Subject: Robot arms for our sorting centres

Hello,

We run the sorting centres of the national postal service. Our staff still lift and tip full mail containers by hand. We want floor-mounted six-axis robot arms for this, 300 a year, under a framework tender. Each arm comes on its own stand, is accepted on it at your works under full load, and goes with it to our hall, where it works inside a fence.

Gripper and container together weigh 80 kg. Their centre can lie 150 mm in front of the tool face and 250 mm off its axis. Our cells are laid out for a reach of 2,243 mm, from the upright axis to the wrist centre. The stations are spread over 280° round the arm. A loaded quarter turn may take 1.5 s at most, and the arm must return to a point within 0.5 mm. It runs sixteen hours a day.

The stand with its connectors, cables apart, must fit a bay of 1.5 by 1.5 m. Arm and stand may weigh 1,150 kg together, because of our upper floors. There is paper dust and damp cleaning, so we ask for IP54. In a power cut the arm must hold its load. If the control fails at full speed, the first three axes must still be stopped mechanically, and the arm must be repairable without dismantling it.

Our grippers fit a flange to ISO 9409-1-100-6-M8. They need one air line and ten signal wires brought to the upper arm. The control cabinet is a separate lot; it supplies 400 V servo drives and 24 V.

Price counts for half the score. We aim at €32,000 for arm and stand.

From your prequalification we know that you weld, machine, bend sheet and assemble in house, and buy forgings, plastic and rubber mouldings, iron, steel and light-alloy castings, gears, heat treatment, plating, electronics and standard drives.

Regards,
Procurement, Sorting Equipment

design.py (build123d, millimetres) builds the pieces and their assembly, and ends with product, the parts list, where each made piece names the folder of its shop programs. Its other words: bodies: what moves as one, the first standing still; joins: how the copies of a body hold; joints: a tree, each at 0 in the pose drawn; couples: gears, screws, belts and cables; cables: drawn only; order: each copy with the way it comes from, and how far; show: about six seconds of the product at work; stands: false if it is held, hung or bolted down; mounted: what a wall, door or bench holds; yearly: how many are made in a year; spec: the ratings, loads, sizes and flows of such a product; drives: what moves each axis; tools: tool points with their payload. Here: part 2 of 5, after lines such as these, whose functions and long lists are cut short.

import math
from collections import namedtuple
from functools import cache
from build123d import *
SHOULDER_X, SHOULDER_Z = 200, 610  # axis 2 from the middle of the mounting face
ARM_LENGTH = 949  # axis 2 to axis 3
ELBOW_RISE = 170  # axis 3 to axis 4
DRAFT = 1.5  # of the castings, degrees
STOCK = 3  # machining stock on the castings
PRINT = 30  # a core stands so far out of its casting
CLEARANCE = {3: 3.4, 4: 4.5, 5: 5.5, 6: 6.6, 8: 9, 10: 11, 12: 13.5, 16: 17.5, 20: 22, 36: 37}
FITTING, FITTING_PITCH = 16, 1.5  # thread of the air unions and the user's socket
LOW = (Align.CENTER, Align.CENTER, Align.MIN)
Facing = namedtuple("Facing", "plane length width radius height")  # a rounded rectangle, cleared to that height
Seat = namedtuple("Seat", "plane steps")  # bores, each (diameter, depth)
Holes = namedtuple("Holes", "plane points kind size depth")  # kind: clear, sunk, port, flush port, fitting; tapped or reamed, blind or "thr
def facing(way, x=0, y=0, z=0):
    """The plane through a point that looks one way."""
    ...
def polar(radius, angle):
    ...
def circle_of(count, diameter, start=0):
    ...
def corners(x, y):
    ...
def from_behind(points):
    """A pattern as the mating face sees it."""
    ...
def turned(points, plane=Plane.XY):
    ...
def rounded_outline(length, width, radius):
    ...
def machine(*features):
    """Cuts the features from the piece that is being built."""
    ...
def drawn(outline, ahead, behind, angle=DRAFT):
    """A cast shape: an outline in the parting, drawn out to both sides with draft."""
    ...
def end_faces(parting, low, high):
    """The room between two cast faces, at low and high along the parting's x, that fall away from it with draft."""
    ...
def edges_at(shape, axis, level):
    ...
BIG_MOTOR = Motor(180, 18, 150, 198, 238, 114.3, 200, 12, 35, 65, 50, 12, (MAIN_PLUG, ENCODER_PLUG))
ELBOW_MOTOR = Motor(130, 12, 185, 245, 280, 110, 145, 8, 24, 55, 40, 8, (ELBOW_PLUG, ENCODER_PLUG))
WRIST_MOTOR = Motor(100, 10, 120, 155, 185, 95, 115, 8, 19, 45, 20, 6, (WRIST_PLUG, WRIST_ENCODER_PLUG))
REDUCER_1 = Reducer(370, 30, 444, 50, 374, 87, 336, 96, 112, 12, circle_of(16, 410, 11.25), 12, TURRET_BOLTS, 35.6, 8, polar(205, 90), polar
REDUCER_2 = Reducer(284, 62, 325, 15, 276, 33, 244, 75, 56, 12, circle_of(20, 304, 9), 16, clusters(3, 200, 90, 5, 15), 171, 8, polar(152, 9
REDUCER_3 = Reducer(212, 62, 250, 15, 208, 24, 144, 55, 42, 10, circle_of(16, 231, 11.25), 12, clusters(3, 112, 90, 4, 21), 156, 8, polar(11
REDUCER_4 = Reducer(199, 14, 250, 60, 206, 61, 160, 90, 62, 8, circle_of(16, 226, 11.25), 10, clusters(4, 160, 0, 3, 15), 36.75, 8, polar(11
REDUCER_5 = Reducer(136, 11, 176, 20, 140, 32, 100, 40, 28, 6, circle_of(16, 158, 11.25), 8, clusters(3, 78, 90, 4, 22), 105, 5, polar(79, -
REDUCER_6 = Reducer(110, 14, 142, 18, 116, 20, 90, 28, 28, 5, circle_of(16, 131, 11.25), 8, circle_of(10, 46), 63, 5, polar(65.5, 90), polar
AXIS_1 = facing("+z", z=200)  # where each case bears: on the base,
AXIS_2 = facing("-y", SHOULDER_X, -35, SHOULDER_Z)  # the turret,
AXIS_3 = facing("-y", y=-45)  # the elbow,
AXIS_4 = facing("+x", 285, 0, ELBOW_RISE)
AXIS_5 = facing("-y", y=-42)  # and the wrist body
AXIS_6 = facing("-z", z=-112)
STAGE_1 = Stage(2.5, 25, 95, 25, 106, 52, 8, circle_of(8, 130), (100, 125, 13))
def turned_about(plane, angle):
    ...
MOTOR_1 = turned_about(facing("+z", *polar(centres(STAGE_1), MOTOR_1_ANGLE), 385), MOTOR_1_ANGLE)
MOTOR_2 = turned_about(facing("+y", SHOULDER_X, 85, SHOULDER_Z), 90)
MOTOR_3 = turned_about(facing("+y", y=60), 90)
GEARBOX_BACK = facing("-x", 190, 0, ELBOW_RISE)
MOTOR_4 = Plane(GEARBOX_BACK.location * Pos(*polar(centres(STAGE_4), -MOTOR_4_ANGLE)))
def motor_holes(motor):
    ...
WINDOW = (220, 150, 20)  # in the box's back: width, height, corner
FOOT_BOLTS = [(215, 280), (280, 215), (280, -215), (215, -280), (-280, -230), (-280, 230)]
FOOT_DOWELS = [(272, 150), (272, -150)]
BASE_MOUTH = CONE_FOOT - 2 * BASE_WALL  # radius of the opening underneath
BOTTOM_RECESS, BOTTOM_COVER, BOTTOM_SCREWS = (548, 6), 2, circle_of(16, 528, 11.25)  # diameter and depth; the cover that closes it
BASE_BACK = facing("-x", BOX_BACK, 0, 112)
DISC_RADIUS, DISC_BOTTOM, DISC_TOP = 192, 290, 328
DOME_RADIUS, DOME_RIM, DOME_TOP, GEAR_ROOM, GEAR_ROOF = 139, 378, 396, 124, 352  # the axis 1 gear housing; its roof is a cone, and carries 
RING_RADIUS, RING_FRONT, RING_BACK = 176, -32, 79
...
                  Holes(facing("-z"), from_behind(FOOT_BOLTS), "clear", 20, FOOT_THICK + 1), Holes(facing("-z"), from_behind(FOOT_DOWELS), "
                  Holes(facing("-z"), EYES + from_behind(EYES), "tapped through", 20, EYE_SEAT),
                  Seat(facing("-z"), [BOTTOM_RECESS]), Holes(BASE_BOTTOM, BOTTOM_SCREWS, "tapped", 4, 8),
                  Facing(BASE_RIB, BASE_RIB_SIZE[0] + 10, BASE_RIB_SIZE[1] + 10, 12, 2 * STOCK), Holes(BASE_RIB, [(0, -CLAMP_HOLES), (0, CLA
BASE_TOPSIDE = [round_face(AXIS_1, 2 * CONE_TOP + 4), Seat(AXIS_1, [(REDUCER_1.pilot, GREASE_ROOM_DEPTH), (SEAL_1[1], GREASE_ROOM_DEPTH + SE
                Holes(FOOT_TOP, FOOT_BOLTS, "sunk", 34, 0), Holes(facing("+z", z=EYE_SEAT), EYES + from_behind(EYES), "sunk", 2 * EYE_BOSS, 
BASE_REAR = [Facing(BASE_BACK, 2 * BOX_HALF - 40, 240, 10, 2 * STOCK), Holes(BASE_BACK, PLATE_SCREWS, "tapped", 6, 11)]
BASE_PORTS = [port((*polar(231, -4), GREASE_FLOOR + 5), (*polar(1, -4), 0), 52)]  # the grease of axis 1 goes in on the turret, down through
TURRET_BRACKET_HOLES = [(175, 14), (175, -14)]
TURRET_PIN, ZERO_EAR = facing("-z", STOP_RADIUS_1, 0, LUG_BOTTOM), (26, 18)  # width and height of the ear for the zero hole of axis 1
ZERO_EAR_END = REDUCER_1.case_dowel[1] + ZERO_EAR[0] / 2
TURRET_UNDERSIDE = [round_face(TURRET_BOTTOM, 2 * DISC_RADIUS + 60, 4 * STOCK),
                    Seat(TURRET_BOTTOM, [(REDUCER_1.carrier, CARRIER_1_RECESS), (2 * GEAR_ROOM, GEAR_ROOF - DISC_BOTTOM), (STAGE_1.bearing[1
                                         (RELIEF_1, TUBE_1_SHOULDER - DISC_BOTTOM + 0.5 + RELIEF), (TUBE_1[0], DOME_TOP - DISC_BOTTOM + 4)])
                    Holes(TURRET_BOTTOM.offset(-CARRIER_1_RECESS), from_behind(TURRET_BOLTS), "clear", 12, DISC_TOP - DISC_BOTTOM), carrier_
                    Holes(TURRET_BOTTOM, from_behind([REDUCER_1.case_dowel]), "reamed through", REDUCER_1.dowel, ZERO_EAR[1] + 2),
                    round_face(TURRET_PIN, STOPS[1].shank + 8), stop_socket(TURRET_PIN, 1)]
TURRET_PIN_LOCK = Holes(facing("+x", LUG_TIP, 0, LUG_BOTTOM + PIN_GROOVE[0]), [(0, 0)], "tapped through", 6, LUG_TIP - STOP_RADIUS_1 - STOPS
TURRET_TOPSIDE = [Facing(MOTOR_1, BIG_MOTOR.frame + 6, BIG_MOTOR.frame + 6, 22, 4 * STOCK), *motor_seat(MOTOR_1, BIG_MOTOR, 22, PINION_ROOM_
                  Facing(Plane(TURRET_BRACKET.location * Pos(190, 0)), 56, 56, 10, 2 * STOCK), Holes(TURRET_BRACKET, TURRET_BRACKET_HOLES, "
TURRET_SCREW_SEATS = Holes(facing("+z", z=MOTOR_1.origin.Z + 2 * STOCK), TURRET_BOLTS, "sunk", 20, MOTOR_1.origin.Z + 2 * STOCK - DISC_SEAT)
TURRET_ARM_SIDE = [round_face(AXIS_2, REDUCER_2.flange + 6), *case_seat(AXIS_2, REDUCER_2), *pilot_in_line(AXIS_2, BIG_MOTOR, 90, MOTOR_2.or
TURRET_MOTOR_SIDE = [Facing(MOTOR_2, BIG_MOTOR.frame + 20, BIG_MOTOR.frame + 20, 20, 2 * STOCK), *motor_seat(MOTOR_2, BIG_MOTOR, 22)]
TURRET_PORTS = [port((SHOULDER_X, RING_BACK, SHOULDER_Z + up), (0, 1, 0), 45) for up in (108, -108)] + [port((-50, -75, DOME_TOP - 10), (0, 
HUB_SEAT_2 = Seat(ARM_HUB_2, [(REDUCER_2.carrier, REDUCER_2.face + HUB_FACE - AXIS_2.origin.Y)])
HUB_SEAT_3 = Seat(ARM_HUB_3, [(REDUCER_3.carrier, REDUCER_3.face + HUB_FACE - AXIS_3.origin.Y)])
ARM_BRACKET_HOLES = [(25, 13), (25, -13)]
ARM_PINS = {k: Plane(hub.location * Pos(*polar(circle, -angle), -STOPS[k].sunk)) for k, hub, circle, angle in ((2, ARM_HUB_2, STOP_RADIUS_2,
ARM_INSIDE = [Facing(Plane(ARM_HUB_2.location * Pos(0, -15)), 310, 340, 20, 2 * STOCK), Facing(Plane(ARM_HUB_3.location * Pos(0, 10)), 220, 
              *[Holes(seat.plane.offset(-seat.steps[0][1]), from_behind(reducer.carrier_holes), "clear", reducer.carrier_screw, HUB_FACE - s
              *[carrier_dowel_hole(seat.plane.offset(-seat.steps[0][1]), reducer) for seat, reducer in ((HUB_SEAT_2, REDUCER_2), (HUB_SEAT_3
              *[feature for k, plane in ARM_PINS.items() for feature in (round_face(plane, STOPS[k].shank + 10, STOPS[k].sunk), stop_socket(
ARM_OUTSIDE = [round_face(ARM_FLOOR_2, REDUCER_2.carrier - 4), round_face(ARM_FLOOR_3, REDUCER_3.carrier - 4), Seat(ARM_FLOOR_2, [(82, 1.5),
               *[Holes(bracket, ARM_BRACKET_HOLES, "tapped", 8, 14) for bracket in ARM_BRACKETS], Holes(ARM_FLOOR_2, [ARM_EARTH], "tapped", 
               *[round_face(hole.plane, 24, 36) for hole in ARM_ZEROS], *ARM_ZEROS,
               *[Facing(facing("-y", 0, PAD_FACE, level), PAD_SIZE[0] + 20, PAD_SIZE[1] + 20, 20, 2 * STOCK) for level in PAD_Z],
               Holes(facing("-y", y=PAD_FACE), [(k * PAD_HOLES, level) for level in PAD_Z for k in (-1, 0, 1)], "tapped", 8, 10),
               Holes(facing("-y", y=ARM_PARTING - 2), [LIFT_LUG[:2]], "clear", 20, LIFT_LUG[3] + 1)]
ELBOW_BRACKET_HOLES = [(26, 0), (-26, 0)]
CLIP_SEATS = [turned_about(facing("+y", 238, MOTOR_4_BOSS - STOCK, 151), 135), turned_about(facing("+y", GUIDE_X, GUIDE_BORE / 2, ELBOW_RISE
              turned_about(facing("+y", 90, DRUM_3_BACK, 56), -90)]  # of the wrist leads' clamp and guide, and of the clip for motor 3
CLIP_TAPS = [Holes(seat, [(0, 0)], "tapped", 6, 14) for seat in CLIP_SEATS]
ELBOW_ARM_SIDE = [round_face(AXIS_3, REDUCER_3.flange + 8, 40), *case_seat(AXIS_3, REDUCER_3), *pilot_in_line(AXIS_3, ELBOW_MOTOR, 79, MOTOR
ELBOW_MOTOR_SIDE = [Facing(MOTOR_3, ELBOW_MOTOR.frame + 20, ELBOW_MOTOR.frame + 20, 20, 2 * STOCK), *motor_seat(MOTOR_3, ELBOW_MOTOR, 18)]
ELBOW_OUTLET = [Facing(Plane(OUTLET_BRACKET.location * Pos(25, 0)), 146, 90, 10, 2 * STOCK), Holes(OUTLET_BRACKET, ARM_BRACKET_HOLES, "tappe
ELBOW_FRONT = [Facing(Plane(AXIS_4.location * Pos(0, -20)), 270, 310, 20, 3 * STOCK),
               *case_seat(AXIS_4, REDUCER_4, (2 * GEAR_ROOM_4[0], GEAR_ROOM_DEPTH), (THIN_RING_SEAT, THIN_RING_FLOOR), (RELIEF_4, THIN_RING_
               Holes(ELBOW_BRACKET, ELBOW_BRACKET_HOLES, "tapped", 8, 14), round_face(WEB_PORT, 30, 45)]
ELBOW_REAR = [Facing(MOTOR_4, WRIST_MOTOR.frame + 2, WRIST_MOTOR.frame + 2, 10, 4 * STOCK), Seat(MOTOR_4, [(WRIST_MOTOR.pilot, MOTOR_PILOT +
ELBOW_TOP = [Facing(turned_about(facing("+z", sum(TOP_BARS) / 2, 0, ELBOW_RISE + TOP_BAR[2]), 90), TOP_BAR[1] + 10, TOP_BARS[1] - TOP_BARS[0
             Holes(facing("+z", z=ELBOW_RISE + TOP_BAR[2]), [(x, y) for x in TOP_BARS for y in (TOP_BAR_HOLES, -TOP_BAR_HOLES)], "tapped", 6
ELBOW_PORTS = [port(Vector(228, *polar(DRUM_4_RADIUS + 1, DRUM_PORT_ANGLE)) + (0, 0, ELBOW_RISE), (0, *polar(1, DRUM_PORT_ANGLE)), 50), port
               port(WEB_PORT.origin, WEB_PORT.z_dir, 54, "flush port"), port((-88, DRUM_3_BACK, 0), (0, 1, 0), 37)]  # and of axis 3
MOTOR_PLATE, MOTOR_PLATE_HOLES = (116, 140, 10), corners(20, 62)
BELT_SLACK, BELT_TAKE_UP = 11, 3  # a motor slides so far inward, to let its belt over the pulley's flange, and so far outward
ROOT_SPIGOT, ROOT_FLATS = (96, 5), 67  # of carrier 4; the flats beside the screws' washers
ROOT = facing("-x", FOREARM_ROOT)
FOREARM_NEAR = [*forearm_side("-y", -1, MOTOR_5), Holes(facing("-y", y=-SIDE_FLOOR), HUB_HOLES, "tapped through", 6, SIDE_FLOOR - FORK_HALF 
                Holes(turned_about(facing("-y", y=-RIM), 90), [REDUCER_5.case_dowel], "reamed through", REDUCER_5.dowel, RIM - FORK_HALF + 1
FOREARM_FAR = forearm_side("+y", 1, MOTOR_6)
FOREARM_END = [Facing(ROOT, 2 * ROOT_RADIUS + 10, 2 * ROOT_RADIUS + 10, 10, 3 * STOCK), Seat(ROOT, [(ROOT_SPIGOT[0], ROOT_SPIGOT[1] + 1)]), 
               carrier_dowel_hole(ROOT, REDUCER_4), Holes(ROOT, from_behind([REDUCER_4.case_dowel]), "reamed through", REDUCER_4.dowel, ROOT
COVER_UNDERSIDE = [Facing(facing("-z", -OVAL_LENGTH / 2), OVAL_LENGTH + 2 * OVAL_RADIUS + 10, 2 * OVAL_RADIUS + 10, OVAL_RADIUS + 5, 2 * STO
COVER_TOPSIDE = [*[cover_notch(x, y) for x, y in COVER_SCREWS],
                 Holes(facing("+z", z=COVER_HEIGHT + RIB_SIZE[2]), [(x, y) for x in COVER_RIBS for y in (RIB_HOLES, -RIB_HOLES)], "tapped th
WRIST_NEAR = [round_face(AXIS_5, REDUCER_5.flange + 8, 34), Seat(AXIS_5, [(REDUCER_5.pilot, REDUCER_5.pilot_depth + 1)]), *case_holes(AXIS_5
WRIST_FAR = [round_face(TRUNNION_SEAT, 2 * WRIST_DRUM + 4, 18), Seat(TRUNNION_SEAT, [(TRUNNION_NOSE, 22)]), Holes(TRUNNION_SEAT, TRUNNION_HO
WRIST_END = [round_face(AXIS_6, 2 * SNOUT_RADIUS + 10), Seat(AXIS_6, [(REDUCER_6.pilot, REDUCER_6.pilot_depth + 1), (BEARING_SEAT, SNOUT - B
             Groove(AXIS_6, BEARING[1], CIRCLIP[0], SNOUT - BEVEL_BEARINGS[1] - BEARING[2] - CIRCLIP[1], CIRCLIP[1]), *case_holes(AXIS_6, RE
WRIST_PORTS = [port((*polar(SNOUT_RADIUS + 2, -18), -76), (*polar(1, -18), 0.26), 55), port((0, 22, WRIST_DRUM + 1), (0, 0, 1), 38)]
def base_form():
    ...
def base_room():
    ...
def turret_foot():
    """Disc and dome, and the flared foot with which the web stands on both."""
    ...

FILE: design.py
@cache
def turret_form():
    with BuildPart() as upright:
        add(drawn(Plane.XZ * tangent_outline((SHOULDER_X, SHOULDER_Z), RING_RADIUS, *[(x, DISC_BOTTOM - 1) for x in WEB_FOOT]).face(), -RING_FRONT, RING_BACK))
        fillet(edges_at(upright, Axis.Y, RING_BACK).filter_by(lambda e: e.center().Z > DISC_TOP), 18)
        fillet(edges_at(upright, Axis.Y, RING_FRONT).filter_by(lambda e: e.center().Z > DISC_TOP), 8)
    with BuildPart() as lug:  # its nose is wider than the rest of it
        for length, half in ((LUG_TIP - WEB_FOOT[1] + 10, -RING_FRONT - 2), (LUG_NOSE, LUG_HALF)):
            with BuildSketch(facing("-y", LUG_TIP, 0, LUG_BOTTOM - STOCK - 1), mode=Mode.PRIVATE) as side:
                RectangleRounded(length, LUG_TOP - LUG_BOTTOM + 30, 5, align=(Align.MAX, Align.MIN))
            add(drawn(side.sketch.face(), half, half))
    with BuildPart() as shelf:  # carries motor 1, and runs back to the parting
        reach = MOTOR_1.origin.X - 128
        with BuildSketch(Plane.XY.offset(GEAR_ROOF - 10)) as plan:
            Polygon((reach - 3, -13), (-70, -13), (-20, 60), (MOTOR_1.origin.X + 126, MOTOR_1.origin.Y - 20), (MOTOR_1.origin.X + 122, MOTOR_1.origin.Y + 12), (MOTOR_1.origin.X, MOTOR_1.origin.Y + 134), (reach + 2, MOTOR_1.origin.Y + 8), align=None)
            fillet(plan.vertices(), 12)
        extrude(amount=60)
        with BuildSketch(Plane.XZ, mode=Mode.PRIVATE) as front:
            with Locations((-100, (GEAR_ROOF - 4 + MOTOR_1.origin.Z + STOCK + 6) / 2)):
                Rectangle(400, MOTOR_1.origin.Z + STOCK + 6 - GEAR_ROOF + 4)
        add(drawn(front.sketch.face(), 50, 260, 1.2), mode=Mode.INTERSECT)
    with BuildPart() as turret:
        add(turret_foot())
        with Locations((*tuple(MOTOR_1.origin)[:2], DISC_BOTTOM - 20)):  # round the pinion
            Cylinder(PINION_BOSS, GEAR_ROOF - DISC_BOTTOM + 28, align=LOW)
        with BuildSketch(facing("+y", 0, DISC_RADIUS - 8, DISC_BOTTOM)):  # the ear for the zero hole
            RectangleRounded(ZERO_EAR[0], 2 * ZERO_EAR[1], 4)
        extrude(amount=ZERO_EAR_END - DISC_RADIUS + 8, taper=DRAFT)
        with BuildSketch(Plane.XZ, mode=Mode.PRIVATE) as stock:
            with Locations((0, DISC_BOTTOM - STOCK - 2.6)):
                Rectangle(600, 300, align=(Align.CENTER, Align.MIN))
        add(drawn(stock.sketch.face(), 210, ZERO_EAR_END + 2, 1.1), mode=Mode.INTERSECT)
        with BuildSketch(Plane.XZ):  # a rib from the pinion's boss to the parting
            with Locations((MOTOR_1.origin.X, (DISC_TOP + GEAR_ROOF) / 2)):
                Rectangle(2 * PINION_BOSS + 20, GEAR_ROOF - DISC_TOP + 16)
        extrude(amount=-MOTOR_1.origin.Y, taper=DRAFT)
        add([upright.part, shelf.part, lug.part])
        with BuildSketch(facing("-y", SHOULDER_X, RING_FRONT + 1, SHOULDER_Z)):  # pad for the reducer
            Circle(REDUCER_2.flange / 2 + 2)
        extrude(amount=RING_FRONT + 1 - AXIS_2.origin.Y + STOCK, taper=10)
        with BuildSketch(MOTOR_2.offset(RING_BACK - 1 - MOTOR_2.origin.Y)):  # pad for the motor
            RectangleRounded(BIG_MOTOR.frame + 8, BIG_MOTOR.frame + 8, 20)
        extrude(amount=MOTOR_2.origin.Y + STOCK - RING_BACK + 1, taper=10)
        for angle in STOP_BLOCKS_2:
            add(facing("-y", SHOULDER_X, 0, SHOULDER_Z).location * stop_block(*BLOCKS[2], angle, -RING_FRONT - 2, True))
        with BuildSketch(facing("-y", y=RING_BACK + WEB_FILLET)) as pocket:
            Polygon(*WEB_POCKET, align=None)
            with Locations((SHOULDER_X, SHOULDER_Z)):
                Circle(REDUCER_2.pilot / 2 + RING_WALL, mode=Mode.SUBTRACT)
            fillet(pocket.vertices(), 14)
        extrude(amount=RING_BACK + WEB_FILLET - WEB_POCKET_FLOOR, taper=3, mode=Mode.SUBTRACT)
    return turret.part


def tangent_outline(centre, radius, left, right):
    """A circle, and the straights that touch it from two points below."""
    def touch(point, side):
        away = Vector(point) - Vector(centre)
        return Vector(centre) + Vector(polar(radius, math.degrees(math.atan2(away.Y, away.X) + side * math.acos(radius / away.length))))
    with BuildSketch() as outline:
        with BuildLine():
            Polyline(touch(left, -1), left, right, touch(right, 1))
            ThreePointArc(touch(right, 1), (centre[0], centre[1] + radius), touch(left, -1))
        make_face()
    return outline.sketch


def stop_block(radius, top, angle, foot, rooted):
    """A block outside a reducer's flange, on the web or on a root that grows from the drum."""
    length, narrowing = BLOCK[0] + 2 * (top - foot) * math.tan(math.radians(BLOCK_FLANK)), 2 * (top - foot) * math.tan(math.radians(DRAFT))
    with BuildPart() as block:
        for level, size in ((foot - 1, (BLOCK[1], length)), (top, (BLOCK[1] - narrowing, BLOCK[0]))):
            with BuildSketch(Plane.XY.offset(level)):
                with PolarLocations(radius, 1, angle):
                    RectangleRounded(*size, 5)
        loft(ruled=True)
        with BuildSketch(mode=Mode.PRIVATE) as root:
            with PolarLocations(radius - 12, 1, angle):
                RectangleRounded(BLOCK[1] + 28, length + 4, 7)
        if rooted:
            add(drawn(root.sketch.face(), foot, 40))
    return block.part


@cache
def turret_rooms():
    with BuildPart() as gears:
        recess = AXIS_1.origin.Z + REDUCER_1.face - STOCK
        with BuildSketch(Plane.XZ):
            Polygon((0, recess - 60), (GEAR_ROOM - STOCK, recess - 50), (GEAR_ROOM - STOCK, GEAR_ROOF - STOCK), (STAGE_1.bearing[1] / 2 - STOCK, GEAR_ROOF - STOCK), (STAGE_1.bearing[1] / 2 - STOCK, GEAR_ROOF + 10), (36, GEAR_ROOF + 10), (36, DOME_TOP + PRINT), (0, DOME_TOP + PRINT + 4), align=None)
        revolve(axis=Axis.Z)
        with BuildSketch(MOTOR_1.offset(STOCK - PINION_ROOM_1[1])):
            Circle(PINION_ROOM_1[0] / 2 - STOCK)
        extrude(amount=PINION_ROOM_1[1] + 8)
    bore, neck, depth = REDUCER_2.pilot / 2 - STOCK, BIG_MOTOR.pilot / 2 - STOCK, REDUCER_2.pilot_depth
    mouth, back = STOCK + PRINT, AXIS_2.origin.Y - MOTOR_2.origin.Y - STOCK - PRINT
    shoulder = turned([(0, mouth), (bore - 3, mouth), (bore, STOCK), (bore, STOCK - depth - 2), (bore - 12, STOCK - depth - 2), (bore - 26, -depth - 22), (neck, -depth - 25), (neck - 2, back), (0, back)], AXIS_2)
    return [gears.part, shoulder]


def arm_outline(inset=0):
    """Two round ends, and hollow flanks that touch both."""
    low, high = math.sqrt(HUB_RADIUS - WAIST), math.sqrt(HEAD_RADIUS - WAIST)
    waist_z = ARM_LENGTH * low / (low + high)
    for _ in range(8):
        flank = (waist_z**2 / (HUB_RADIUS - WAIST) - HUB_RADIUS - WAIST) / 2
        waist_z = (waist_z + ARM_LENGTH - high * math.sqrt(2 * flank + HEAD_RADIUS + WAIST)) / 2
    centre = Vector(WAIST + flank, waist_z)
    foot, head = (centre.normalized() * (HUB_RADIUS - inset), Vector(0, ARM_LENGTH) + (centre - Vector(0, ARM_LENGTH)).normalized() * (HEAD_RADIUS - inset))
    with BuildSketch() as outline:
        with BuildLine():
            ThreePointArc((-foot.X, foot.Y), (0, inset - HUB_RADIUS), foot)
            ThreePointArc(foot, (WAIST - inset, waist_z), head)
            ThreePointArc(head, (0, ARM_LENGTH + HEAD_RADIUS - inset), (-head.X, head.Y))
            ThreePointArc((-head.X, head.Y), (inset - WAIST, waist_z), (-foot.X, foot.Y))
        make_face()
    return facing("-y", y=ARM_PARTING) * outline.sketch.face()


def arm_bow(inset=0):
    """The room between the arm's outer and inner face; the core's back is a plain arc."""
    with BuildPart() as bow:
        with BuildSketch(Plane.YZ.offset(-2 * HUB_RADIUS)):
            with BuildLine():
                outer = ThreePointArc(*[(y, z) for z, y in CORE_BOW]) if inset else Spline(*[(y, z) for z, y in OUTER_BOW])
                inner = Spline(*[(y - inset, z) for z, y in INNER_BOW])
                Line(outer @ 0, inner @ 0)
                Line(outer @ 1, inner @ 1)
            make_face()
        extrude(amount=4 * HUB_RADIUS, dir=(1, 0, 0))
    return bow.part


def arm_shell(inset, outer_edge, inner_edge):
    with BuildPart() as shell:
        add(drawn(arm_outline(inset), 180, 170))
        add(arm_bow(inset), mode=Mode.INTERSECT)
        for end, radius in ((-1, inner_edge), (0, outer_edge)):
            fillet(shell.faces().filter_by(lambda f: f.geom_type != GeomType.CONE and f.area > 50000).sort_by(Axis.Y)[end].edges(), radius)
    return shell.part


@cache
def arm_form():
    x, z, radius, thick = LIFT_LUG
    with BuildPart() as arm:
        add(arm_shell(0, 6, 25))
        split(bisect_by=facing("-y", y=HUB_FACE + STOCK), keep=Keep.TOP)
        for level in PAD_Z:
            with BuildSketch(facing("-y", 0, PAD_FACE - STOCK, level)):
                SlotOverall(*PAD_SIZE)
            extrude(amount=-48, taper=-3)
        add(drawn(facing("-y", y=ARM_PARTING) * tangent_outline((x, z), radius, *LIFT_LUG_FOOT).face(), 2, thick - 2, 3))
        add(facing("-y", y=ARM_PINS[2].origin.Y + STOCK).location * Rot(0, 0, STOP_PIN_2) * stop_ear(STOP_RADIUS_2))  # for the stop pin of axis 2
        for plane, ((diameter, depth), *_) in (HUB_SEAT_2, HUB_SEAT_3):  # the hollows for the carriers
            radius, depth = diameter / 2 - STOCK, depth - STOCK
            add(turned([(0, STOCK + 1), (radius, STOCK + 1), (radius - 1.5, 3 - depth), (radius - 4.5, -depth), (0, -depth)], plane), mode=Mode.SUBTRACT)
    return arm.part


def stop_ear(circle):
    """An ear whose back runs down to the hub at the parting."""
    depth, back = ARM_PINS[2].origin.Y + STOCK - ARM_PARTING, STOCK + STOPS[2].socket + PIN_FLOOR
    with BuildPart() as ear:
        with BuildSketch(Plane.XY.offset(depth)) as root:
            with Locations((circle - 36, 0)):
                SlotCenterToCenter(72, 78)
        extrude(amount=-depth, taper=DRAFT)
        with BuildSketch(Plane.XZ):
            Polygon((circle + 40, back), (circle + 40, depth + 1), (circle - 70, depth + 1), (circle - 70, depth - 8), (circle - 14, back), align=None)
        extrude(amount=40, both=True, mode=Mode.SUBTRACT)
    return ear.part


def stop_boss():
    """For the stop pin of axis 3: it stands inside the arm, and a rib ties it to the side wall"""
    back, radius = -STOPS[3].socket - PIN_FLOOR, STOPS[3].shank / 2 + ARM_WALL
    with BuildPart() as boss:
        with BuildSketch(ARM_PINS[3].offset(back)) as section:
            Circle(radius)
            Rectangle(WAIST, ARM_WALL + 3, align=(Align.MIN, Align.CENTER))
            fillet(section.vertices().group_by(Axis.X)[0], 5)
        extrude(amount=STOPS[3].sunk - back, taper=-3)
    return boss.part


def teardrop(level, radius, tip_level, tip_radius):
    way = math.copysign(1, tip_level - level)
    lean = math.degrees(math.asin((radius - tip_radius) / abs(tip_level - level))) * way
    (ax, az), (bx, bz) = polar(radius, lean), polar(tip_radius, lean)
    with BuildSketch() as outline:
        with BuildLine():
            ThreePointArc((-ax, level + az), (0, level - way * radius), (ax, level + az))
            Line((ax, level + az), (bx, tip_level + bz))
            ThreePointArc((bx, tip_level + bz), (0, tip_level + way * tip_radius), (-bx, tip_level + bz))
            Line((-bx, tip_level + bz), (-ax, level + az))
        make_face()
    return outline.sketch.face()


@cache
def arm_room():
    with BuildPart() as floors:  # what stays solid at the hubs
        for (level, _, _, _), floor, reducer in zip(TEARDROPS, ARM_FLOORS, (REDUCER_2, REDUCER_3)):
            radius = reducer.carrier / 2
            add(turned([(0, -150), (radius + 70, -150), (radius + 70, floor - HUB_FACE + 10), (radius + 22, -8), (radius - 3, -3), (radius - 6, STOCK), (0, STOCK)], facing("-y", 0, floor, level)))
    with BuildPart() as room:
        add(arm_shell(ARM_WALL, 4, 15))
        for opening, floor in zip(TEARDROPS, ARM_FLOORS):
            add(drawn(facing("-y", y=ARM_PARTING) * teardrop(*opening), ARM_PARTING - PAD_FACE + 20, floor - ARM_PARTING + 7, 1))
        add([floors.part, stop_boss()], mode=Mode.SUBTRACT)
    return room.part


def wing(inset=0, past=0):
    with BuildPart() as body:
        for k, (x, half, bottom, top) in enumerate(WING):
            with BuildSketch(facing("+x", x - past * (k == 0), 0, (bottom + top) / 2)):
                Ellipse(half - inset, (top - bottom) / 2 - inset)
        loft()
    return body.part


def guide_post():
    """It stands on the drum of axis 3, under axis 4."""
    length, over, near = GUIDE_POST
    seat = CLIP_SEATS[1].origin
    return drawn(facing("-y", seat.X, 0, seat.Z + over - 18) * rounded_outline(length, 36, 5), near, seat.Y)


@cache
def elbow_form():
    front = AXIS_4.origin.X
    with BuildSketch(Plane.XZ) as side:
        with BuildLine():
            drum = CenterArc((0, 0), DRUM_3_RADIUS, 90, 230)
            web = TangentArc(drum @ 1, (front - 30, DRUM_3_RADIUS - 45), tangent=drum % 1)
            Polyline(web @ 1, (front - 30, DRUM_3_RADIUS), drum @ 0)
        make_face()
        fillet(side.vertices().filter_by_position(Axis.X, front - 31, front), 16)
    with BuildPart() as cheek:
        add(drawn(side.sketch.face(), -DRUM_3_FRONT, DRUM_3_BACK))
        fillet(edges_at(cheek, Axis.Y, DRUM_3_BACK), 12)
        fillet(edges_at(cheek, Axis.Y, DRUM_3_FRONT), 4)
    with BuildPart() as drum:
        with BuildSketch(Plane.XZ) as half:
            Polygon((0, DRUM_4_BACK - 4), (DRUM_4_RADIUS - 3, DRUM_4_BACK - 4), (DRUM_4_RADIUS - 2, front - 14), (DRUM_4_RADIUS + 1, front - 10), (DRUM_4_RADIUS + 1, front + 2 * STOCK), (0, front + 2 * STOCK), align=None)
            fillet(half.vertices().filter_by(lambda v: v.X > 1 and v.Y < DRUM_4_BACK + 1), 8)
        revolve(axis=Axis.Z)
        add(end_faces(Plane.ZY, DRUM_4_BACK - 3, front + STOCK + 2), mode=Mode.INTERSECT)
    with BuildSketch(Plane.XZ) as apron:
        Polygon((front - 20, APRON[1]), (front + STOCK + 1, APRON[1]), (front + STOCK + 1, 80), (front - 45, 80), align=None)
    with BuildSketch(Plane.XZ) as boss:  # carries motor 4
        with Locations((GEARBOX_BACK.origin.X - STOCK - 4, MOTOR_4.origin.Z)):
            Rectangle(80, 136, align=(Align.MIN, Align.CENTER))
        fillet(boss.vertices(), 4)
    with BuildSketch(Plane.XZ) as bars:
        with Locations(*[(x, ELBOW_RISE + TOP_BAR[2] + STOCK + 1) for x in TOP_BARS]):
            RectangleRounded(TOP_BAR[0], 40, 3, align=(Align.CENTER, Align.MAX))
    with BuildPart() as elbow:
        add([cheek.part, facing("+x", z=ELBOW_RISE).location * drum.part, wing()])
        add([drawn(apron.sketch.face(), APRON[0] / 2, APRON[0] / 2), drawn(boss.sketch.face(), 40, MOTOR_4_BOSS), *[drawn(bar, TOP_BAR[1] / 2, TOP_BAR[1] / 2) for bar in bars.sketch.faces()]])
        add(turned([(0, 0), (16, 0), (23, -10), (0, -10)], ELBOW_PORTS[0].plane))  # a boss round the grease plug
        with BuildSketch(facing("-y", y=DRUM_3_FRONT + 1)):  # pad for the reducer
            Circle(REDUCER_3.flange / 2 + 1.5)
        extrude(amount=DRUM_3_FRONT + 1 - AXIS_3.origin.Y + STOCK, taper=10)
        with BuildSketch(MOTOR_3.offset(DRUM_3_BACK - 1 - MOTOR_3.origin.Y)):  # pad for the motor
            RectangleRounded(ELBOW_MOTOR.frame + 8, ELBOW_MOTOR.frame + 8, 16)
        extrude(amount=MOTOR_3.origin.Y + STOCK - DRUM_3_BACK + 1, taper=10)
        on_drum, on_web = (facing("-y").location * stop_block(*BLOCKS[3], angle, -DRUM_3_FRONT - 3, rooted) for angle, rooted in zip(STOP_BLOCKS_3, (True, False)))
        add([on_drum, on_web & drawn(side.sketch.face(), BLOCKS[3][1] + 1, 1, 4)])  # its corner ends at the web's edge
        add(guide_post())
        with BuildSketch(facing("-y", y=-20)):
            with PolarLocations(STOP_RADIUS_3 + 8, 1, ELBOW_RIB):
                RectangleRounded(40, 78, 6)
        extrude(amount=62, taper=4)
    return elbow.part


@cache
def elbow_rooms():
    back = GEARBOX_BACK.origin.X - STOCK - 4.5
    with BuildSketch(Plane.XZ) as above:
        Polygon(WING_EDGE[0], (back, WING_EDGE[1][1]), (back, 330), (WING_EDGE[0][0] - 10, 330), (WING_EDGE[0][0] - 10, 140), align=None)
    with BuildPart() as scoop:
        add(wing(WING_WALL, 15))
        with Locations((back, 0, DRUM_3_RADIUS + 2)):
            Box(400, 300, 200, align=(Align.MAX, Align.CENTER, Align.MIN), mode=Mode.INTERSECT)
        add(drawn(above.sketch.face(), 135, 135, 1.2))
        with BuildSketch(Plane.XZ) as beside:  # room for motor 4
            with Locations((back + 0.5, DRUM_3_RADIUS + 1)):
                Rectangle(220, 180, align=(Align.MAX, Align.MIN))
        extrude(amount=-130, taper=1.2)
        with BuildSketch(facing("-y", y=DRUM_3_BACK - 16)) as hollow:
            Polygon(*CHEEK_HOLLOW, align=None)
            Circle(DRUM_3_RADIUS - 2, mode=Mode.SUBTRACT)
            fillet(hollow.vertices().filter_by_position(Axis.Y, -1, 50), 8)
        extrude(amount=DRUM_3_BACK - DRUM_3_FRONT - 32)
        with BuildSketch(MOTOR_4.offset(STOCK - PINION_ROOM_4[1])):
            Circle(PINION_ROOM_4[0] / 2 - STOCK)
        extrude(amount=PINION_ROOM_4[1] + 10)
        radius, wall = DRUM_4_RADIUS - DRUM_4_WALL, GEAR_ROOM_4[1]
        front, bore = AXIS_4.origin.X, REDUCER_4.pilot / 2 - STOCK
        add(turned([(0, back - 10), (19, back - 10), (19, wall + STOCK), (radius - 6, wall + STOCK), (radius, wall + STOCK + 6), (radius, front - 38), (bore, front - 26), (bore, front + PRINT), (0, front + PRINT + 6)], facing("+x", z=ELBOW_RISE)))
        add(guide_post(), mode=Mode.SUBTRACT)
    bore, neck, depth = REDUCER_3.pilot / 2 - STOCK, ELBOW_MOTOR.pilot / 2 - STOCK, REDUCER_3.pilot_depth
    mouth, end = STOCK + PRINT, AXIS_3.origin.Y - MOTOR_3.origin.Y - STOCK - PRINT
    seat = turned([(0, mouth), (bore - 3, mouth), (bore, STOCK), (bore, STOCK - depth - 2), (bore - 10, STOCK - depth - 2), (bore - 22, -depth - 12), (neck, -depth - 14), (neck - 2, end), (0, end)], AXIS_3)
    return [scoop.part, seat]


def neck(rows):
    """Rounded squares, their top and bottom drafted from the parting."""
    with BuildPart() as body:
        for x, wide, high, corner in rows:
            fall = wide * math.tan(math.radians(DRAFT))
            with BuildSketch(Plane.YZ.offset(x)) as row:
                Polygon((0, high), (-wide, high - fall), (-wide, fall - high), (0, -high), (wide, fall - high), (wide, high - fall), align=None)
                fillet(row.vertices().filter_by(lambda v: abs(v.X) > 1), corner)
        loft()
    return body.part


def oval(radius, plane):
    return plane * Pos(-OVAL_LENGTH / 2, 0) * rounded_outline(OVAL_LENGTH + 2 * radius, 2 * radius, radius)


@cache
def forearm_form():
    with BuildPart() as pad:  # for the maker's plate
        x, length, width, depth = PLATE_PAD
        with BuildSketch(facing("-z", x, 0, 5 - OVAL_RADIUS)):
            Ellipse(length / 2, width / 2)
        extrude(amount=15)
        add(drawn(facing("-y", x) * rounded_outline(2 * length, 2 * depth, 3), width, width), mode=Mode.INTERSECT)
    with BuildPart() as flange:
        with BuildSketch(facing("+x", FOREARM_ROOT - 15)) as disc:
            Polygon((0, 0), (ROOT_CORNER, 0), (ROOT_CORNER, ROOT_CORNER - 2.5), (0, ROOT_CORNER), align=None)
            fillet(disc.vertices().filter_by(lambda v: v.X > 1 and v.Y > 1), 11)
            Circle(ROOT_RADIUS)
        extrude(amount=60)
        add(end_faces(Plane.XZ, FOREARM_ROOT - STOCK - 1.5, FOREARM_ROOT + ROOT_THICK + STOCK + 1), mode=Mode.INTERSECT)
    with BuildPart() as forearm:
        for x, wide, high in NECK_BLEND:
            with BuildSketch(Plane.YZ.offset(x)):
                Ellipse(wide, high)
        loft()
        add(drawn(oval(OVAL_RADIUS + 2.4, Plane.XZ), RIM + STOCK, RIM + STOCK, 1.2))
        add([neck(NECK), flange.part, pad.part])
        for x, side, length, height in [*[(x, 1, 28, 11) for x in TOP_PADS], (0, -1, 28, 9), (UNDER_RIB, -1, 11, 4)]:  # the pads on top, the boss under each cheek, the rib
            add(drawn(facing("-y", x, 0, side * OVAL_RADIUS) * rounded_outline(length, 2 * height, 3.5), RIM - 4, RIM - 4, 1.2))
    return forearm.part


@cache
def forearm_rooms():
    middle, length, height, corner = SIDE_WINDOW
    inside = OVAL_RADIUS - FOREARM_WALL
    with BuildPart() as body:
        with Locations((THROAT - FOREARM_WALL - 2, 0, 0)):
            Box(THROAT + OVAL_LENGTH + 25, 2 * SIDE_INSIDE, 2 * inside, align=(Align.MAX, Align.CENTER, Align.CENTER))
        fillet(body.edges(), 10)
    with BuildPart() as room:
        add(body.part)
        add(neck([(FOREARM_ROOT + ROOT_THICK + 4, 52, 52, 18), *[(x, min(wide - FOREARM_WALL, SIDE_INSIDE - 6), high - FOREARM_WALL - 2, 18) for x, wide, high, _ in NECK[1:]]]))
        add(turned([(0, -PRINT - 4), (40, -PRINT), (40, ROOT_THICK + 10), (0, ROOT_THICK + 10)], facing("+x", FOREARM_ROOT)))
        with BuildSketch(Plane.XZ):
            with Locations((middle, 0)):
                RectangleRounded(length, height, corner)
            Circle(CHEEK_BORE / 2 - STOCK)
        extrude(amount=SIDE_FLOOR + 2 * STOCK, both=True)
        for way, side in (("-y", -1), ("+y", 1)):
            extrude(oval(OVAL_RADIUS - RIM_WIDTH - STOCK, facing(way, y=side * (SIDE_FLOOR + STOCK))), amount=PRINT, taper=DRAFT)
    with BuildSketch(Plane.XZ) as around:
        with Locations((THROAT - 20, 0)):
            RectangleRounded(OVAL_RADIUS - THROAT + 50, 2 * (OVAL_RADIUS + PRINT), 10, align=(Align.MIN, Align.CENTER))
    with BuildPart() as fork:
        with BuildSketch():
            with Locations((THROAT, 0)):
                RectangleRounded(400, 2 * FORK_HALF, 14, align=(Align.MIN, Align.CENTER))
        extrude(amount=2 * OVAL_RADIUS, both=True)
        add(drawn(around.sketch.face(), 100, 100), mode=Mode.INTERSECT)
    return [room.part + fork.part]


def cover_shape(radius, height, edge, flat, bottom, rounding):
    """An oval tray, z = 0 on its rim, with a flat crown and a facet along each side."""
    with BuildPart() as shape:
        extrude(oval(radius, Plane.XY.offset(bottom)), amount=height + 5 - bottom, taper=6)
        with BuildSketch(Plane.YZ):
            Polygon((-radius - 5, bottom), (radius + 5, bottom), (radius + 5, edge), (flat, height), (-flat, height), (-radius - 5, edge), align=None)
        extrude(amount=2 * OVAL_LENGTH, both=True, mode=Mode.INTERSECT)
        fillet(shape.edges().filter_by(Axis.X).filter_by(lambda e: e.center().Z > height - 0.1), 30)
        walls = shape.faces().filter_by(lambda f: 0.05 < f.normal_at().Z < 0.2)
        fillet([e for e in walls.edges() if e.bounding_box().min.Z > bottom + 5], rounding)
    return shape.part


@cache
def cover_form():
    with BuildPart() as cover:
        add(cover_shape(OVAL_RADIUS + 0.3, COVER_HEIGHT, COVER_EDGE, COVER_FLAT, -STOCK, 3))
        for x in COVER_RIBS:
            with BuildSketch(Plane.XY.offset(COVER_HEIGHT - 3)):
                with Locations((x, 0)):
                    SlotOverall(RIB_SIZE[1] + 2, RIB_SIZE[0] + 2, rotation=90)
            extrude(amount=RIB_SIZE[2] + 3, taper=8)
    return cover.part


@cache
def cover_room():
    with BuildPart() as room:
        add(cover_shape(OVAL_RADIUS - RIM_WIDTH + 1, COVER_HEIGHT - COVER_WALL, COVER_EDGE, COVER_FLAT - 1, -STOCK, 4))
        extrude(oval(OVAL_RADIUS - RIM_WIDTH + 1, facing("-z", z=-STOCK)), amount=PRINT / 2, taper=6)
    return room.part


@cache
def wrist_form():
    near, end = AXIS_5.origin.Y - STOCK, AXIS_6.origin.Z - STOCK
    with BuildPart() as barrel:
        with BuildSketch(Plane.XZ) as half:
            Polygon((0, near - 3), (WRIST_RING, near - 3), (WRIST_RING, WRIST_RING_BACK), (WRIST_DRUM + 2, WRIST_RING_BACK + 14), (WRIST_DRUM, WRIST_BACK + STOCK + 3), (0, WRIST_BACK + STOCK + 3), align=None)
            fillet(half.vertices().filter_by(lambda v: near < v.Y < WRIST_BACK), 6)
        revolve(axis=Axis.Z)
        add(end_faces(Plane.ZY, near - 1.5, WRIST_BACK + STOCK + 1.5), mode=Mode.INTERSECT)
    with BuildPart() as wrist:
        with BuildSketch(Plane.XZ) as snout:
            Polygon((0, end - 3), (SNOUT_RADIUS, end - 3), (SNOUT_RADIUS, -55), (40, -15), (0, -15), align=None)
            fillet(snout.vertices().filter_by(lambda v: v.X > 50 and v.Y > end), 30)
        revolve(axis=Axis.Z)
        width, reach, top = SNOUT_BOSS
        add(drawn(facing("+x", 0, 10 - reach, top - 15) * rounded_outline(20, 30, 2), width / 2, width / 2))
        add(end_faces(Plane.ZY, end - 1.5, 0), mode=Mode.INTERSECT)
        add(facing("+y").location * barrel.part)
    return wrist.part


@cache
def wrist_room():
    near, end = AXIS_5.origin.Y, AXIS_6.origin.Z
    relief, bore, snout = REDUCER_5.flange / 2 + 2, REDUCER_5.pilot / 2 - STOCK, REDUCER_6.pilot / 2 - STOCK
    across = turned([(0, near - 50), (relief, near - 45), (relief, near - STOCK - 4), (bore, near - STOCK - 4), (bore, near + 9), (26, near + 9), (26, WRIST_BACK + PRINT), (0, WRIST_BACK + PRINT + 3)], facing("+y"))
    along = turned([(0, end - PRINT - 4), (snout, end - PRINT), (snout, end + 12), (19, end + 12), (19, -10), (0, -10)])
    return across + along


def make_base():
    with BuildPart() as base:
        add(base_form())
        add(base_room(), mode=Mode.SUBTRACT)
        machine(*BASE_UNDERSIDE, *BASE_TOPSIDE, *BASE_REAR, *BASE_PORTS)
    return base.part

def make_turret():
    with BuildPart() as turret:
        add(turret_form())
        add(turret_rooms(), mode=Mode.SUBTRACT)
        machine(*TURRET_UNDERSIDE, *TURRET_TOPSIDE, TURRET_SCREW_SEATS, *TURRET_ARM_SIDE, *TURRET_MOTOR_SIDE, TURRET_PIN_LOCK, *TURRET_PORTS)
    return turret.part


def make_lower_arm():
    with BuildPart() as arm:
        add(arm_form())
        add(arm_room(), mode=Mode.SUBTRACT)
        machine(*ARM_INSIDE, *ARM_OUTSIDE)
    return arm.part


def make_elbow_housing():
    with BuildPart() as elbow:
        add(elbow_form())
        add(elbow_rooms(), mode=Mode.SUBTRACT)
        machine(*ELBOW_ARM_SIDE, *ELBOW_MOTOR_SIDE, *ELBOW_FRONT, *ELBOW_REAR, *ELBOW_TOP, *ELBOW_OUTLET, *CLIP_TAPS, *ELBOW_PORTS)
    return elbow.part


def make_forearm():
    with BuildPart() as forearm:
        add(forearm_form())
        add(forearm_rooms(), mode=Mode.SUBTRACT)
        machine(*FOREARM_NEAR, *FOREARM_FAR, *FOREARM_END)
        with BuildSketch(ROOT.offset(-ROOT_THICK)):  # seats for the washers, behind the flange
            Rectangle(2 * ROOT_RADIUS + 10, 2 * ROOT_RADIUS + 10)
            Rectangle(2 * ROOT_FLATS, 2 * ROOT_FLATS, mode=Mode.SUBTRACT)
        extrude(amount=-2 * STOCK, mode=Mode.SUBTRACT)
    return forearm.part


def make_belt_cover():
    with BuildPart() as cover:
        add(cover_form())
        add(cover_room(), mode=Mode.SUBTRACT)
        machine(*COVER_UNDERSIDE, *COVER_TOPSIDE)
    return cover.part


def make_wrist_body():
    with BuildPart() as wrist:
        add(wrist_form())
        add(wrist_room(), mode=Mode.SUBTRACT)
        machine(*WRIST_NEAR, *WRIST_FAR, *WRIST_END, *WRIST_PORTS)
    return wrist.part


# ================================================================== test stand
TAB, TAB_HOLES, TAB_X = (100, 220, 10), 80, (-465, 105, 675)
BEAM, BEAM_WALL, BEAM_CORNER, BEAM_ENDS, BEAM_Y = 70, 5, 10, (-480, 715), (-580, 470)
PAD, PAD_BOLTS = (100, 220, 25), 80
PADS = [(x, y) for x in (-318, 464) for y in (-540, 540)]
PLATE, PLATE_MIDDLE = (980, 1300, 30), 30
PLATE_BOLTS = [(x, y + side * PAD_BOLTS) for x, y in PADS for side in (-1, 1)]
PLATE_TOP = facing("+z")
PLATE_HOLES = [Holes(PLATE_TOP, PLATE_BOLTS, "clear", 20, PLATE[2]), Holes(PLATE_TOP, FOOT_BOLTS + [(70, -610), (70, 610)], "tapped through", 20, PLATE[2]), Holes(PLATE_TOP, FOOT_DOWELS, "reamed through", 16, PLATE[2]),
               Holes(PLATE_TOP, [(350, 235), (320, 290), (400, 265), (420, 380), (-320, -340), (-320, -375)], "tapped through", 12, PLATE[2])]  # the last are spare
PAD_HOLES_M20 = Holes(facing("+z", z=PAD[2]), [(0, PAD_BOLTS), (0, -PAD_BOLTS)], "tapped through", 20, PAD[2])
TAB_ANCHORS = [(0, TAB_HOLES), (0, -TAB_HOLES)]


def foot_tab_blank():
    with BuildSketch() as blank:
        RectangleRounded(*TAB[:2], 3)
        with Locations(*TAB_ANCHORS):
            Circle(CLEARANCE[16] / 2, mode=Mode.SUBTRACT)
    return blank.sketch


def make_foot_tab():
    with BuildPart() as tab:
        extrude(foot_tab_blank(), amount=TAB[2], dir=(0, 0, 1))
    return tab.part


def make_floor_beam():
    with BuildPart() as beam:
        with BuildSketch(Plane.YZ.offset(BEAM_ENDS[0])):
            RectangleRounded(BEAM, BEAM, BEAM_CORNER)
            RectangleRounded(BEAM - 2 * BEAM_WALL, BEAM - 2 * BEAM_WALL, BEAM_CORNER - BEAM_WALL, mode=Mode.SUBTRACT)
        extrude(amount=BEAM_ENDS[1] - BEAM_ENDS[0])
    return beam.part


def beam_pad_blank():
    with BuildSketch() as blank:
        RectangleRounded(*PAD[:2], 3)
    return blank.sketch


def make_beam_pad():
    with BuildPart() as pad:
        extrude(beam_pad_blank(), amount=PAD[2], dir=(0, 0, 1))
        machine(PAD_HOLES_M20)
    return pad.part


def floor_plate_blank():
    with BuildSketch() as blank:
        with Locations((PLATE_MIDDLE, 0)):
            RectangleRounded(*PLATE[:2], 5)
    return blank.sketch


def make_floor_plate():
    with BuildPart() as plate:
        extrude(floor_plate_blank(), amount=PLATE[2], dir=(0, 0, -1))
        machine(*PLATE_HOLES)
    return plate.part


# ================================================================== sheet pieces
SHEET = 6  # the cable brackets
TURRET_CLAMP = 286  # from axis 1
ARM_CLAMP, ARM_CLAMP_TILT, BEND_RADIUS = (62, 88), 35, 6  # along the bracket's leg and up it; so far the sleeve is aimed out of the arm
ELBOW_CLAMPS = [(-150, 0), (65, -12)]  # the far one lies lower, to clear reducer 4
CONNECTOR_PLATE = (266, 190, 6)
HOUSINGS, HOUSING_CUTOUT, HOUSING_HOLES = (-86, -14), (35, 112), corners(16, 65)  # size 24 B rectangular connectors
BATTERY, BATTERY_AT, BATTERY_HOLES = (36, 60, 20), (66, 14), [(0, 36), (0, -36)]
BOARD, BOARD_HOLES, BOARD_HOLE, STANDOFF = (80, 60, 1.6), corners(35, 25), 3.2, 35  # it stands behind the hatch and faces it
BATTERY_INLET, BATTERY_OUTLETS = (-22, -20), [(11 * (k - 2.5), 14) for k in range(6)]  # on the board
HATCH, HATCH_COVER, HATCH_HOLES = (58, 96, 4), (82, 120, 4), corners(35, 54)  # the battery hangs on its cover, and comes out with it
EARTH_AT, AIR_AT = (40, -62), (74, -60)
OUTLET_LEG, OUTLETS = (32, 56), [(15, 40), (-15, 40)]  # half width and height of the outlet bracket's leg; its air union and its socket
PANEL = BASE_BACK.offset(GASKET)  # the connector plate's inner face


def shifted(points, x, y):
    return [(x + u, y + v) for u, v in points]


def tapped_sheet(thickness, size, points):
    return Holes(facing("+z", z=thickness), points, "tapped through", size, thickness)


TURRET_BRACKET_TAPS = tapped_sheet(SHEET, 6, [(TURRET_CLAMP - CLAMP_HOLES, 0), (TURRET_CLAMP + CLAMP_HOLES, 0)])
ELBOW_BRACKET_TAPS = tapped_sheet(SHEET, 6, [(x, y + hole) for x, y in ELBOW_CLAMPS for hole in (CLAMP_HOLES, -CLAMP_HOLES)])
ARM_CLAMP_SEATS = {side: turned_about(facing("+x", 0, side * ARM_CLAMP[0], ARM_CLAMP[1]), -90 - side * ARM_CLAMP_TILT) for side in (1, -1)}  # the clamp lies above the lower bracket's foot, and below the upper one's
ARM_BRACKET_TAPS = {side: Holes(seat, [(CLAMP_HOLES, 0), (-CLAMP_HOLES, 0)], "tapped through", 6, SHEET) for side, seat in ARM_CLAMP_SEATS.items()}
OUTLET_TAPS = Holes(facing("-x", -SHEET), from_behind(OUTLETS), "fitting", FITTING, SHEET)
BATTERY_COVER_TAPS = tapped_sheet(HATCH_COVER[2], 4, BATTERY_HOLES)
CONNECTOR_PLATE_TAPS = [tapped_sheet(CONNECTOR_PLATE[2], 4, [p for x in HOUSINGS for p in shifted(HOUSING_HOLES, x, 0)] + shifted(HATCH_HOLES, *BATTERY_AT)),
                        tapped_sheet(CONNECTOR_PLATE[2], 3, shifted(BOARD_HOLES, *BATTERY_AT)), tapped_sheet(CONNECTOR_PLATE[2], 6, [EARTH_AT]),
                        Holes(facing("+z", z=CONNECTOR_PLATE[2]), [AIR_AT], "fitting", FITTING, CONNECTOR_PLATE[2])]


def turret_bracket_blank():
    start, end = TURRET_BRACKET_HOLES[0][0] - 11, TURRET_CLAMP + CLAMP_FOOT[0] / 2 + 2
    with BuildSketch() as blank:
        Polygon((start, -26), (start + 45, -26), (end, -17), (end, 17), (start + 45, 26), (start, 26), align=None)
        fillet(blank.vertices(), 9)
        with Locations(*TURRET_BRACKET_HOLES):
            Circle(CLEARANCE[8] / 2, mode=Mode.SUBTRACT)
    return blank.sketch


def make_turret_bracket():
    with BuildPart() as bracket:
        extrude(turret_bracket_blank(), amount=SHEET, dir=(0, 0, 1))
        machine(TURRET_BRACKET_TAPS)
    return bracket.part


def elbow_bracket_blank():
    (near, _), (far, _) = ELBOW_CLAMPS
    with BuildSketch() as blank:
        with Locations(((near + far) / 2, 0)):
            Rectangle(far - near, 34)
        with Locations(*ELBOW_CLAMPS):
            Rectangle(CLAMP_FOOT[1] + 4, CLAMP_FOOT[0] + 2)
        fillet(blank.vertices(), 6)
        with Locations(*ELBOW_BRACKET_HOLES):
            Circle(CLEARANCE[8] / 2, mode=Mode.SUBTRACT)
    return blank.sketch


def make_elbow_bracket():
    with BuildPart() as bracket:
        extrude(elbow_bracket_blank(), amount=SHEET, dir=(0, 0, 1))
        machine(ELBOW_BRACKET_TAPS)
    return bracket.part


ARM_BRACKET_FOOT = (38, 25)  # length, half width


def arm_bracket_leg(side):
    """The upright leg: (along the arm, height), from the end of the bend."""
    half, bend = ARM_BRACKET_FOOT[1], SHEET + BEND_RADIUS
    pad = [tuple(ARM_CLAMP_SEATS[1].from_local_coords(corner))[1:] for corner in corners(CLAMP_FOOT[0] / 2 + 1, CLAMP_FOOT[1] / 2 + 1)[:3]]
    return [(side * along, up) for along, up in [(half, bend), (half, bend + 8), *pad, (-half, bend + 28), (-half, bend)][::side]]


def outlet_bracket_leg():
    half, bend = ARM_BRACKET_FOOT[1], SHEET + BEND_RADIUS
    side = [(half, bend), (half, bend + 8), (OUTLET_LEG[0], bend + 18), OUTLET_LEG]
    return side + [(-along, up) for along, up in side[::-1]]


def angle_bracket(leg, taps):
    length, half = ARM_BRACKET_FOOT
    with BuildPart() as bracket:
        with BuildSketch(Plane.XZ) as section:  # the foot and the bend
            with Locations((BEND_RADIUS, BEND_RADIUS + SHEET)):
                Circle(BEND_RADIUS + SHEET)
                Circle(BEND_RADIUS, mode=Mode.SUBTRACT)
                Rectangle(20, 20, align=(Align.MAX, Align.MAX), mode=Mode.INTERSECT)
            with Locations((BEND_RADIUS, 0)):
                Rectangle(length - BEND_RADIUS, SHEET, align=(Align.MIN, Align.MIN))
        extrude(amount=half, both=True)
        with BuildSketch(Plane.YZ):
            Polygon(*leg, align=None)
        extrude(amount=SHEET, dir=(-1, 0, 0))
        machine(Holes(facing("+z", z=SHEET), ARM_BRACKET_HOLES, "clear", 8, SHEET), taps)
    return bracket.part


def make_arm_bracket(side):
    return angle_bracket(arm_bracket_leg(side), ARM_BRACKET_TAPS[side])


def make_outlet_bracket():
    return angle_bracket(outlet_bracket_leg(), OUTLET_TAPS)


def connector_plate_blank(window=None):
    with BuildSketch() as blank:
        RectangleRounded(*CONNECTOR_PLATE[:2], 10)
        with Locations(*PLATE_SCREWS):
            Circle(CLEARANCE[6] / 2, mode=Mode.SUBTRACT)
        if window:
            RectangleRounded(*window, mode=Mode.SUBTRACT)
        else:
            with Locations(*[(x, 0) for x in HOUSINGS]):
                RectangleRounded(*HOUSING_CUTOUT, 2, mode=Mode.SUBTRACT)
            with Locations(BATTERY_AT):
                RectangleRounded(*HATCH, mode=Mode.SUBTRACT)
    return blank.sketch


def make_connector_plate():
    with BuildPart() as plate:
        extrude(connector_plate_blank(), amount=CONNECTOR_PLATE[2], dir=(0, 0, 1))
        machine(*CONNECTOR_PLATE_TAPS)
    return plate.part


def make_connector_gasket():
    with BuildPart() as gasket:
        extrude(connector_plate_blank(WINDOW), amount=GASKET_SHEET, dir=(0, 0, 1))
    return gasket.part


def battery_cover_blank(opening=None):
    with BuildSketch() as blank:
        RectangleRounded(*HATCH_COVER[:2], 5)
        with Locations(*HATCH_HOLES):
            Circle(CLEARANCE[4] / 2, mode=Mode.SUBTRACT)
        if opening:
            RectangleRounded(*opening, mode=Mode.SUBTRACT)
    return blank.sketch


def make_battery_cover():
    with BuildPart() as cover:
        extrude(battery_cover_blank(), amount=HATCH_COVER[2], dir=(0, 0, 1))
        machine(BATTERY_COVER_TAPS)
    return cover.part


def make_battery_gasket():
    with BuildPart() as gasket:
        extrude(battery_cover_blank(HATCH), amount=GASKET_SHEET, dir=(0, 0, 1))
    return gasket.part


def bottom_cover_blank(opening=0):
    with BuildSketch() as blank:
        Circle(BOTTOM_RECESS[0] / 2 - 1)
        with Locations(*BOTTOM_SCREWS):
            Circle(CLEARANCE[4] / 2, mode=Mode.SUBTRACT)
        if opening:
            Circle(opening, mode=Mode.SUBTRACT)
    return blank.sketch


def make_bottom_cover():
    with BuildPart() as cover:
        extrude(bottom_cover_blank(), amount=BOTTOM_COVER, dir=(0, 0, 1))
    return cover.part


def make_bottom_gasket():
    with BuildPart() as gasket:
        extrude(bottom_cover_blank(BASE_MOUTH), amount=FOAM_SHEET, dir=(0, 0, 1))
    return gasket.part


def cover_gasket_blank():
    with BuildSketch() as blank:
        add(oval(OVAL_RADIUS - 0.5, Plane.XY))
        add(oval(OVAL_RADIUS - RIM_WIDTH, Plane.XY), mode=Mode.SUBTRACT)
        with Locations(*COVER_SCREWS):
            Circle(CLEARANCE[5] / 2, mode=Mode.SUBTRACT)
    return blank.sketch


def make_cover_gasket():
    with BuildPart() as gasket:
        extrude(cover_gasket_blank(), amount=GASKET_SHEET, dir=(0, 0, 1))
    return gasket.part


def make_battery_board():
    with BuildPart() as board:
        with BuildSketch():
            Rectangle(*BOARD[:2])
            with Locations(*BOARD_HOLES):
                Circle(BOARD_HOLE / 2, mode=Mode.SUBTRACT)
        extrude(amount=BOARD[2])
    return board.part


# ================================================================== milled pieces
MOTOR_PLATE_FEATURES = [Seat(facing("+z"), [(WRIST_MOTOR.pilot, MOTOR_PLATE[2] + 0.5)]), Holes(facing("+z"), motor_holes(WRIST_MOTOR), "tapped through", WRIST_MOTOR.screw, MOTOR_PLATE[2]),
                        *[Facing(facing("+z", x, y, -MOTOR_PLATE[2] - 0.5), BELT_SLACK + BELT_TAKE_UP + CLEARANCE[6], CLEARANCE[6], CLEARANCE[6] / 2, MOTOR_PLATE[2] + 0.5) for x, y in MOTOR_PLATE_HOLES]]
TOOL_HOLES, TOOL_PILOT, TOOL_SPIGOT, TOOL_DOWEL = circle_of(6, 100, 30), 63, 125, (50, 0)  # ISO 9409-1-100-6-M8
# The zero block lies in a slot on the tool flange's side and has the zero hole of axis 6
ZERO_BLOCK, ZERO_BLOCK_SEAT, ZERO_BLOCK_SCREWS, ZERO_BLOCK_SINK = (30, 20, 12), 58, [(9, 0), (-9, 0)], 4.5
ZERO_BLOCK_HOLES = [Holes(facing("+z", z=ZERO_BLOCK[2]), ZERO_BLOCK_SCREWS, "clear", 4, ZERO_BLOCK[2]), Holes(facing("+z", z=ZERO_BLOCK[2]), ZERO_BLOCK_SCREWS, "sunk", 8, ZERO_BLOCK_SINK)]
ZERO_6 = Holes(facing("+y", 0, ZERO_BLOCK[1] / 2, REDUCER_6.case_dowel[1] - ZERO_BLOCK_SEAT), [(0, 0)], "reamed through", REDUCER_6.dowel, ZERO_BLOCK[1])
ADAPTER = 15  # thickness of the test load's adapter
BAR, BAR_ENDS, LOAD_OFFSET = (120, 38), (-82, 320), 270  # the test bar's width and thickness; the discs' axis
BAR_FEATURES = [Holes(facing("+z"), TOOL_HOLES, "clear", 8, BAR[1]), Seat(facing("+z", LOAD_OFFSET), [(CLEARANCE[36], BAR[1])])]


def motor_plate_blank(opening):
    with BuildSketch() as blank:
        RectangleRounded(*MOTOR_PLATE[:2], 8)
        Circle(opening / 2, mode=Mode.SUBTRACT)
    return blank.sketch


def make_motor_plate():
    with BuildPart() as plate:
        extrude(motor_plate_blank(WRIST_MOTOR.pilot - 3), amount=MOTOR_PLATE[2], dir=(0, 0, -1))
        machine(*MOTOR_PLATE_FEATURES)
    return plate.part


def make_zero_block():
    with BuildPart() as block:
        Box(*ZERO_BLOCK, align=LOW)
        machine(*ZERO_BLOCK_HOLES, ZERO_6)
    return block.part


def make_test_bar():
    with BuildPart() as bar:
        with BuildSketch():
            with Locations((sum(BAR_ENDS) / 2, 0)):
                RectangleRounded(BAR_ENDS[1] - BAR_ENDS[0], BAR[0], 2)
        extrude(amount=-BAR[1])
        machine(*BAR_FEATURES)
    return bar.part


# ================================================================== turned pieces
# A turned piece is a run of (diameter, z where it ends) outside, and one inside, from its start along +z.
Turning = namedtuple("Turning", "start outside inside grooves edge root", defaults=((), (), 0.5, 0))  # grooves: (root diameter, from z, to z); root: the fillet at a shoulder
Keyway = namedtuple("Keyway", "shaft middle length")
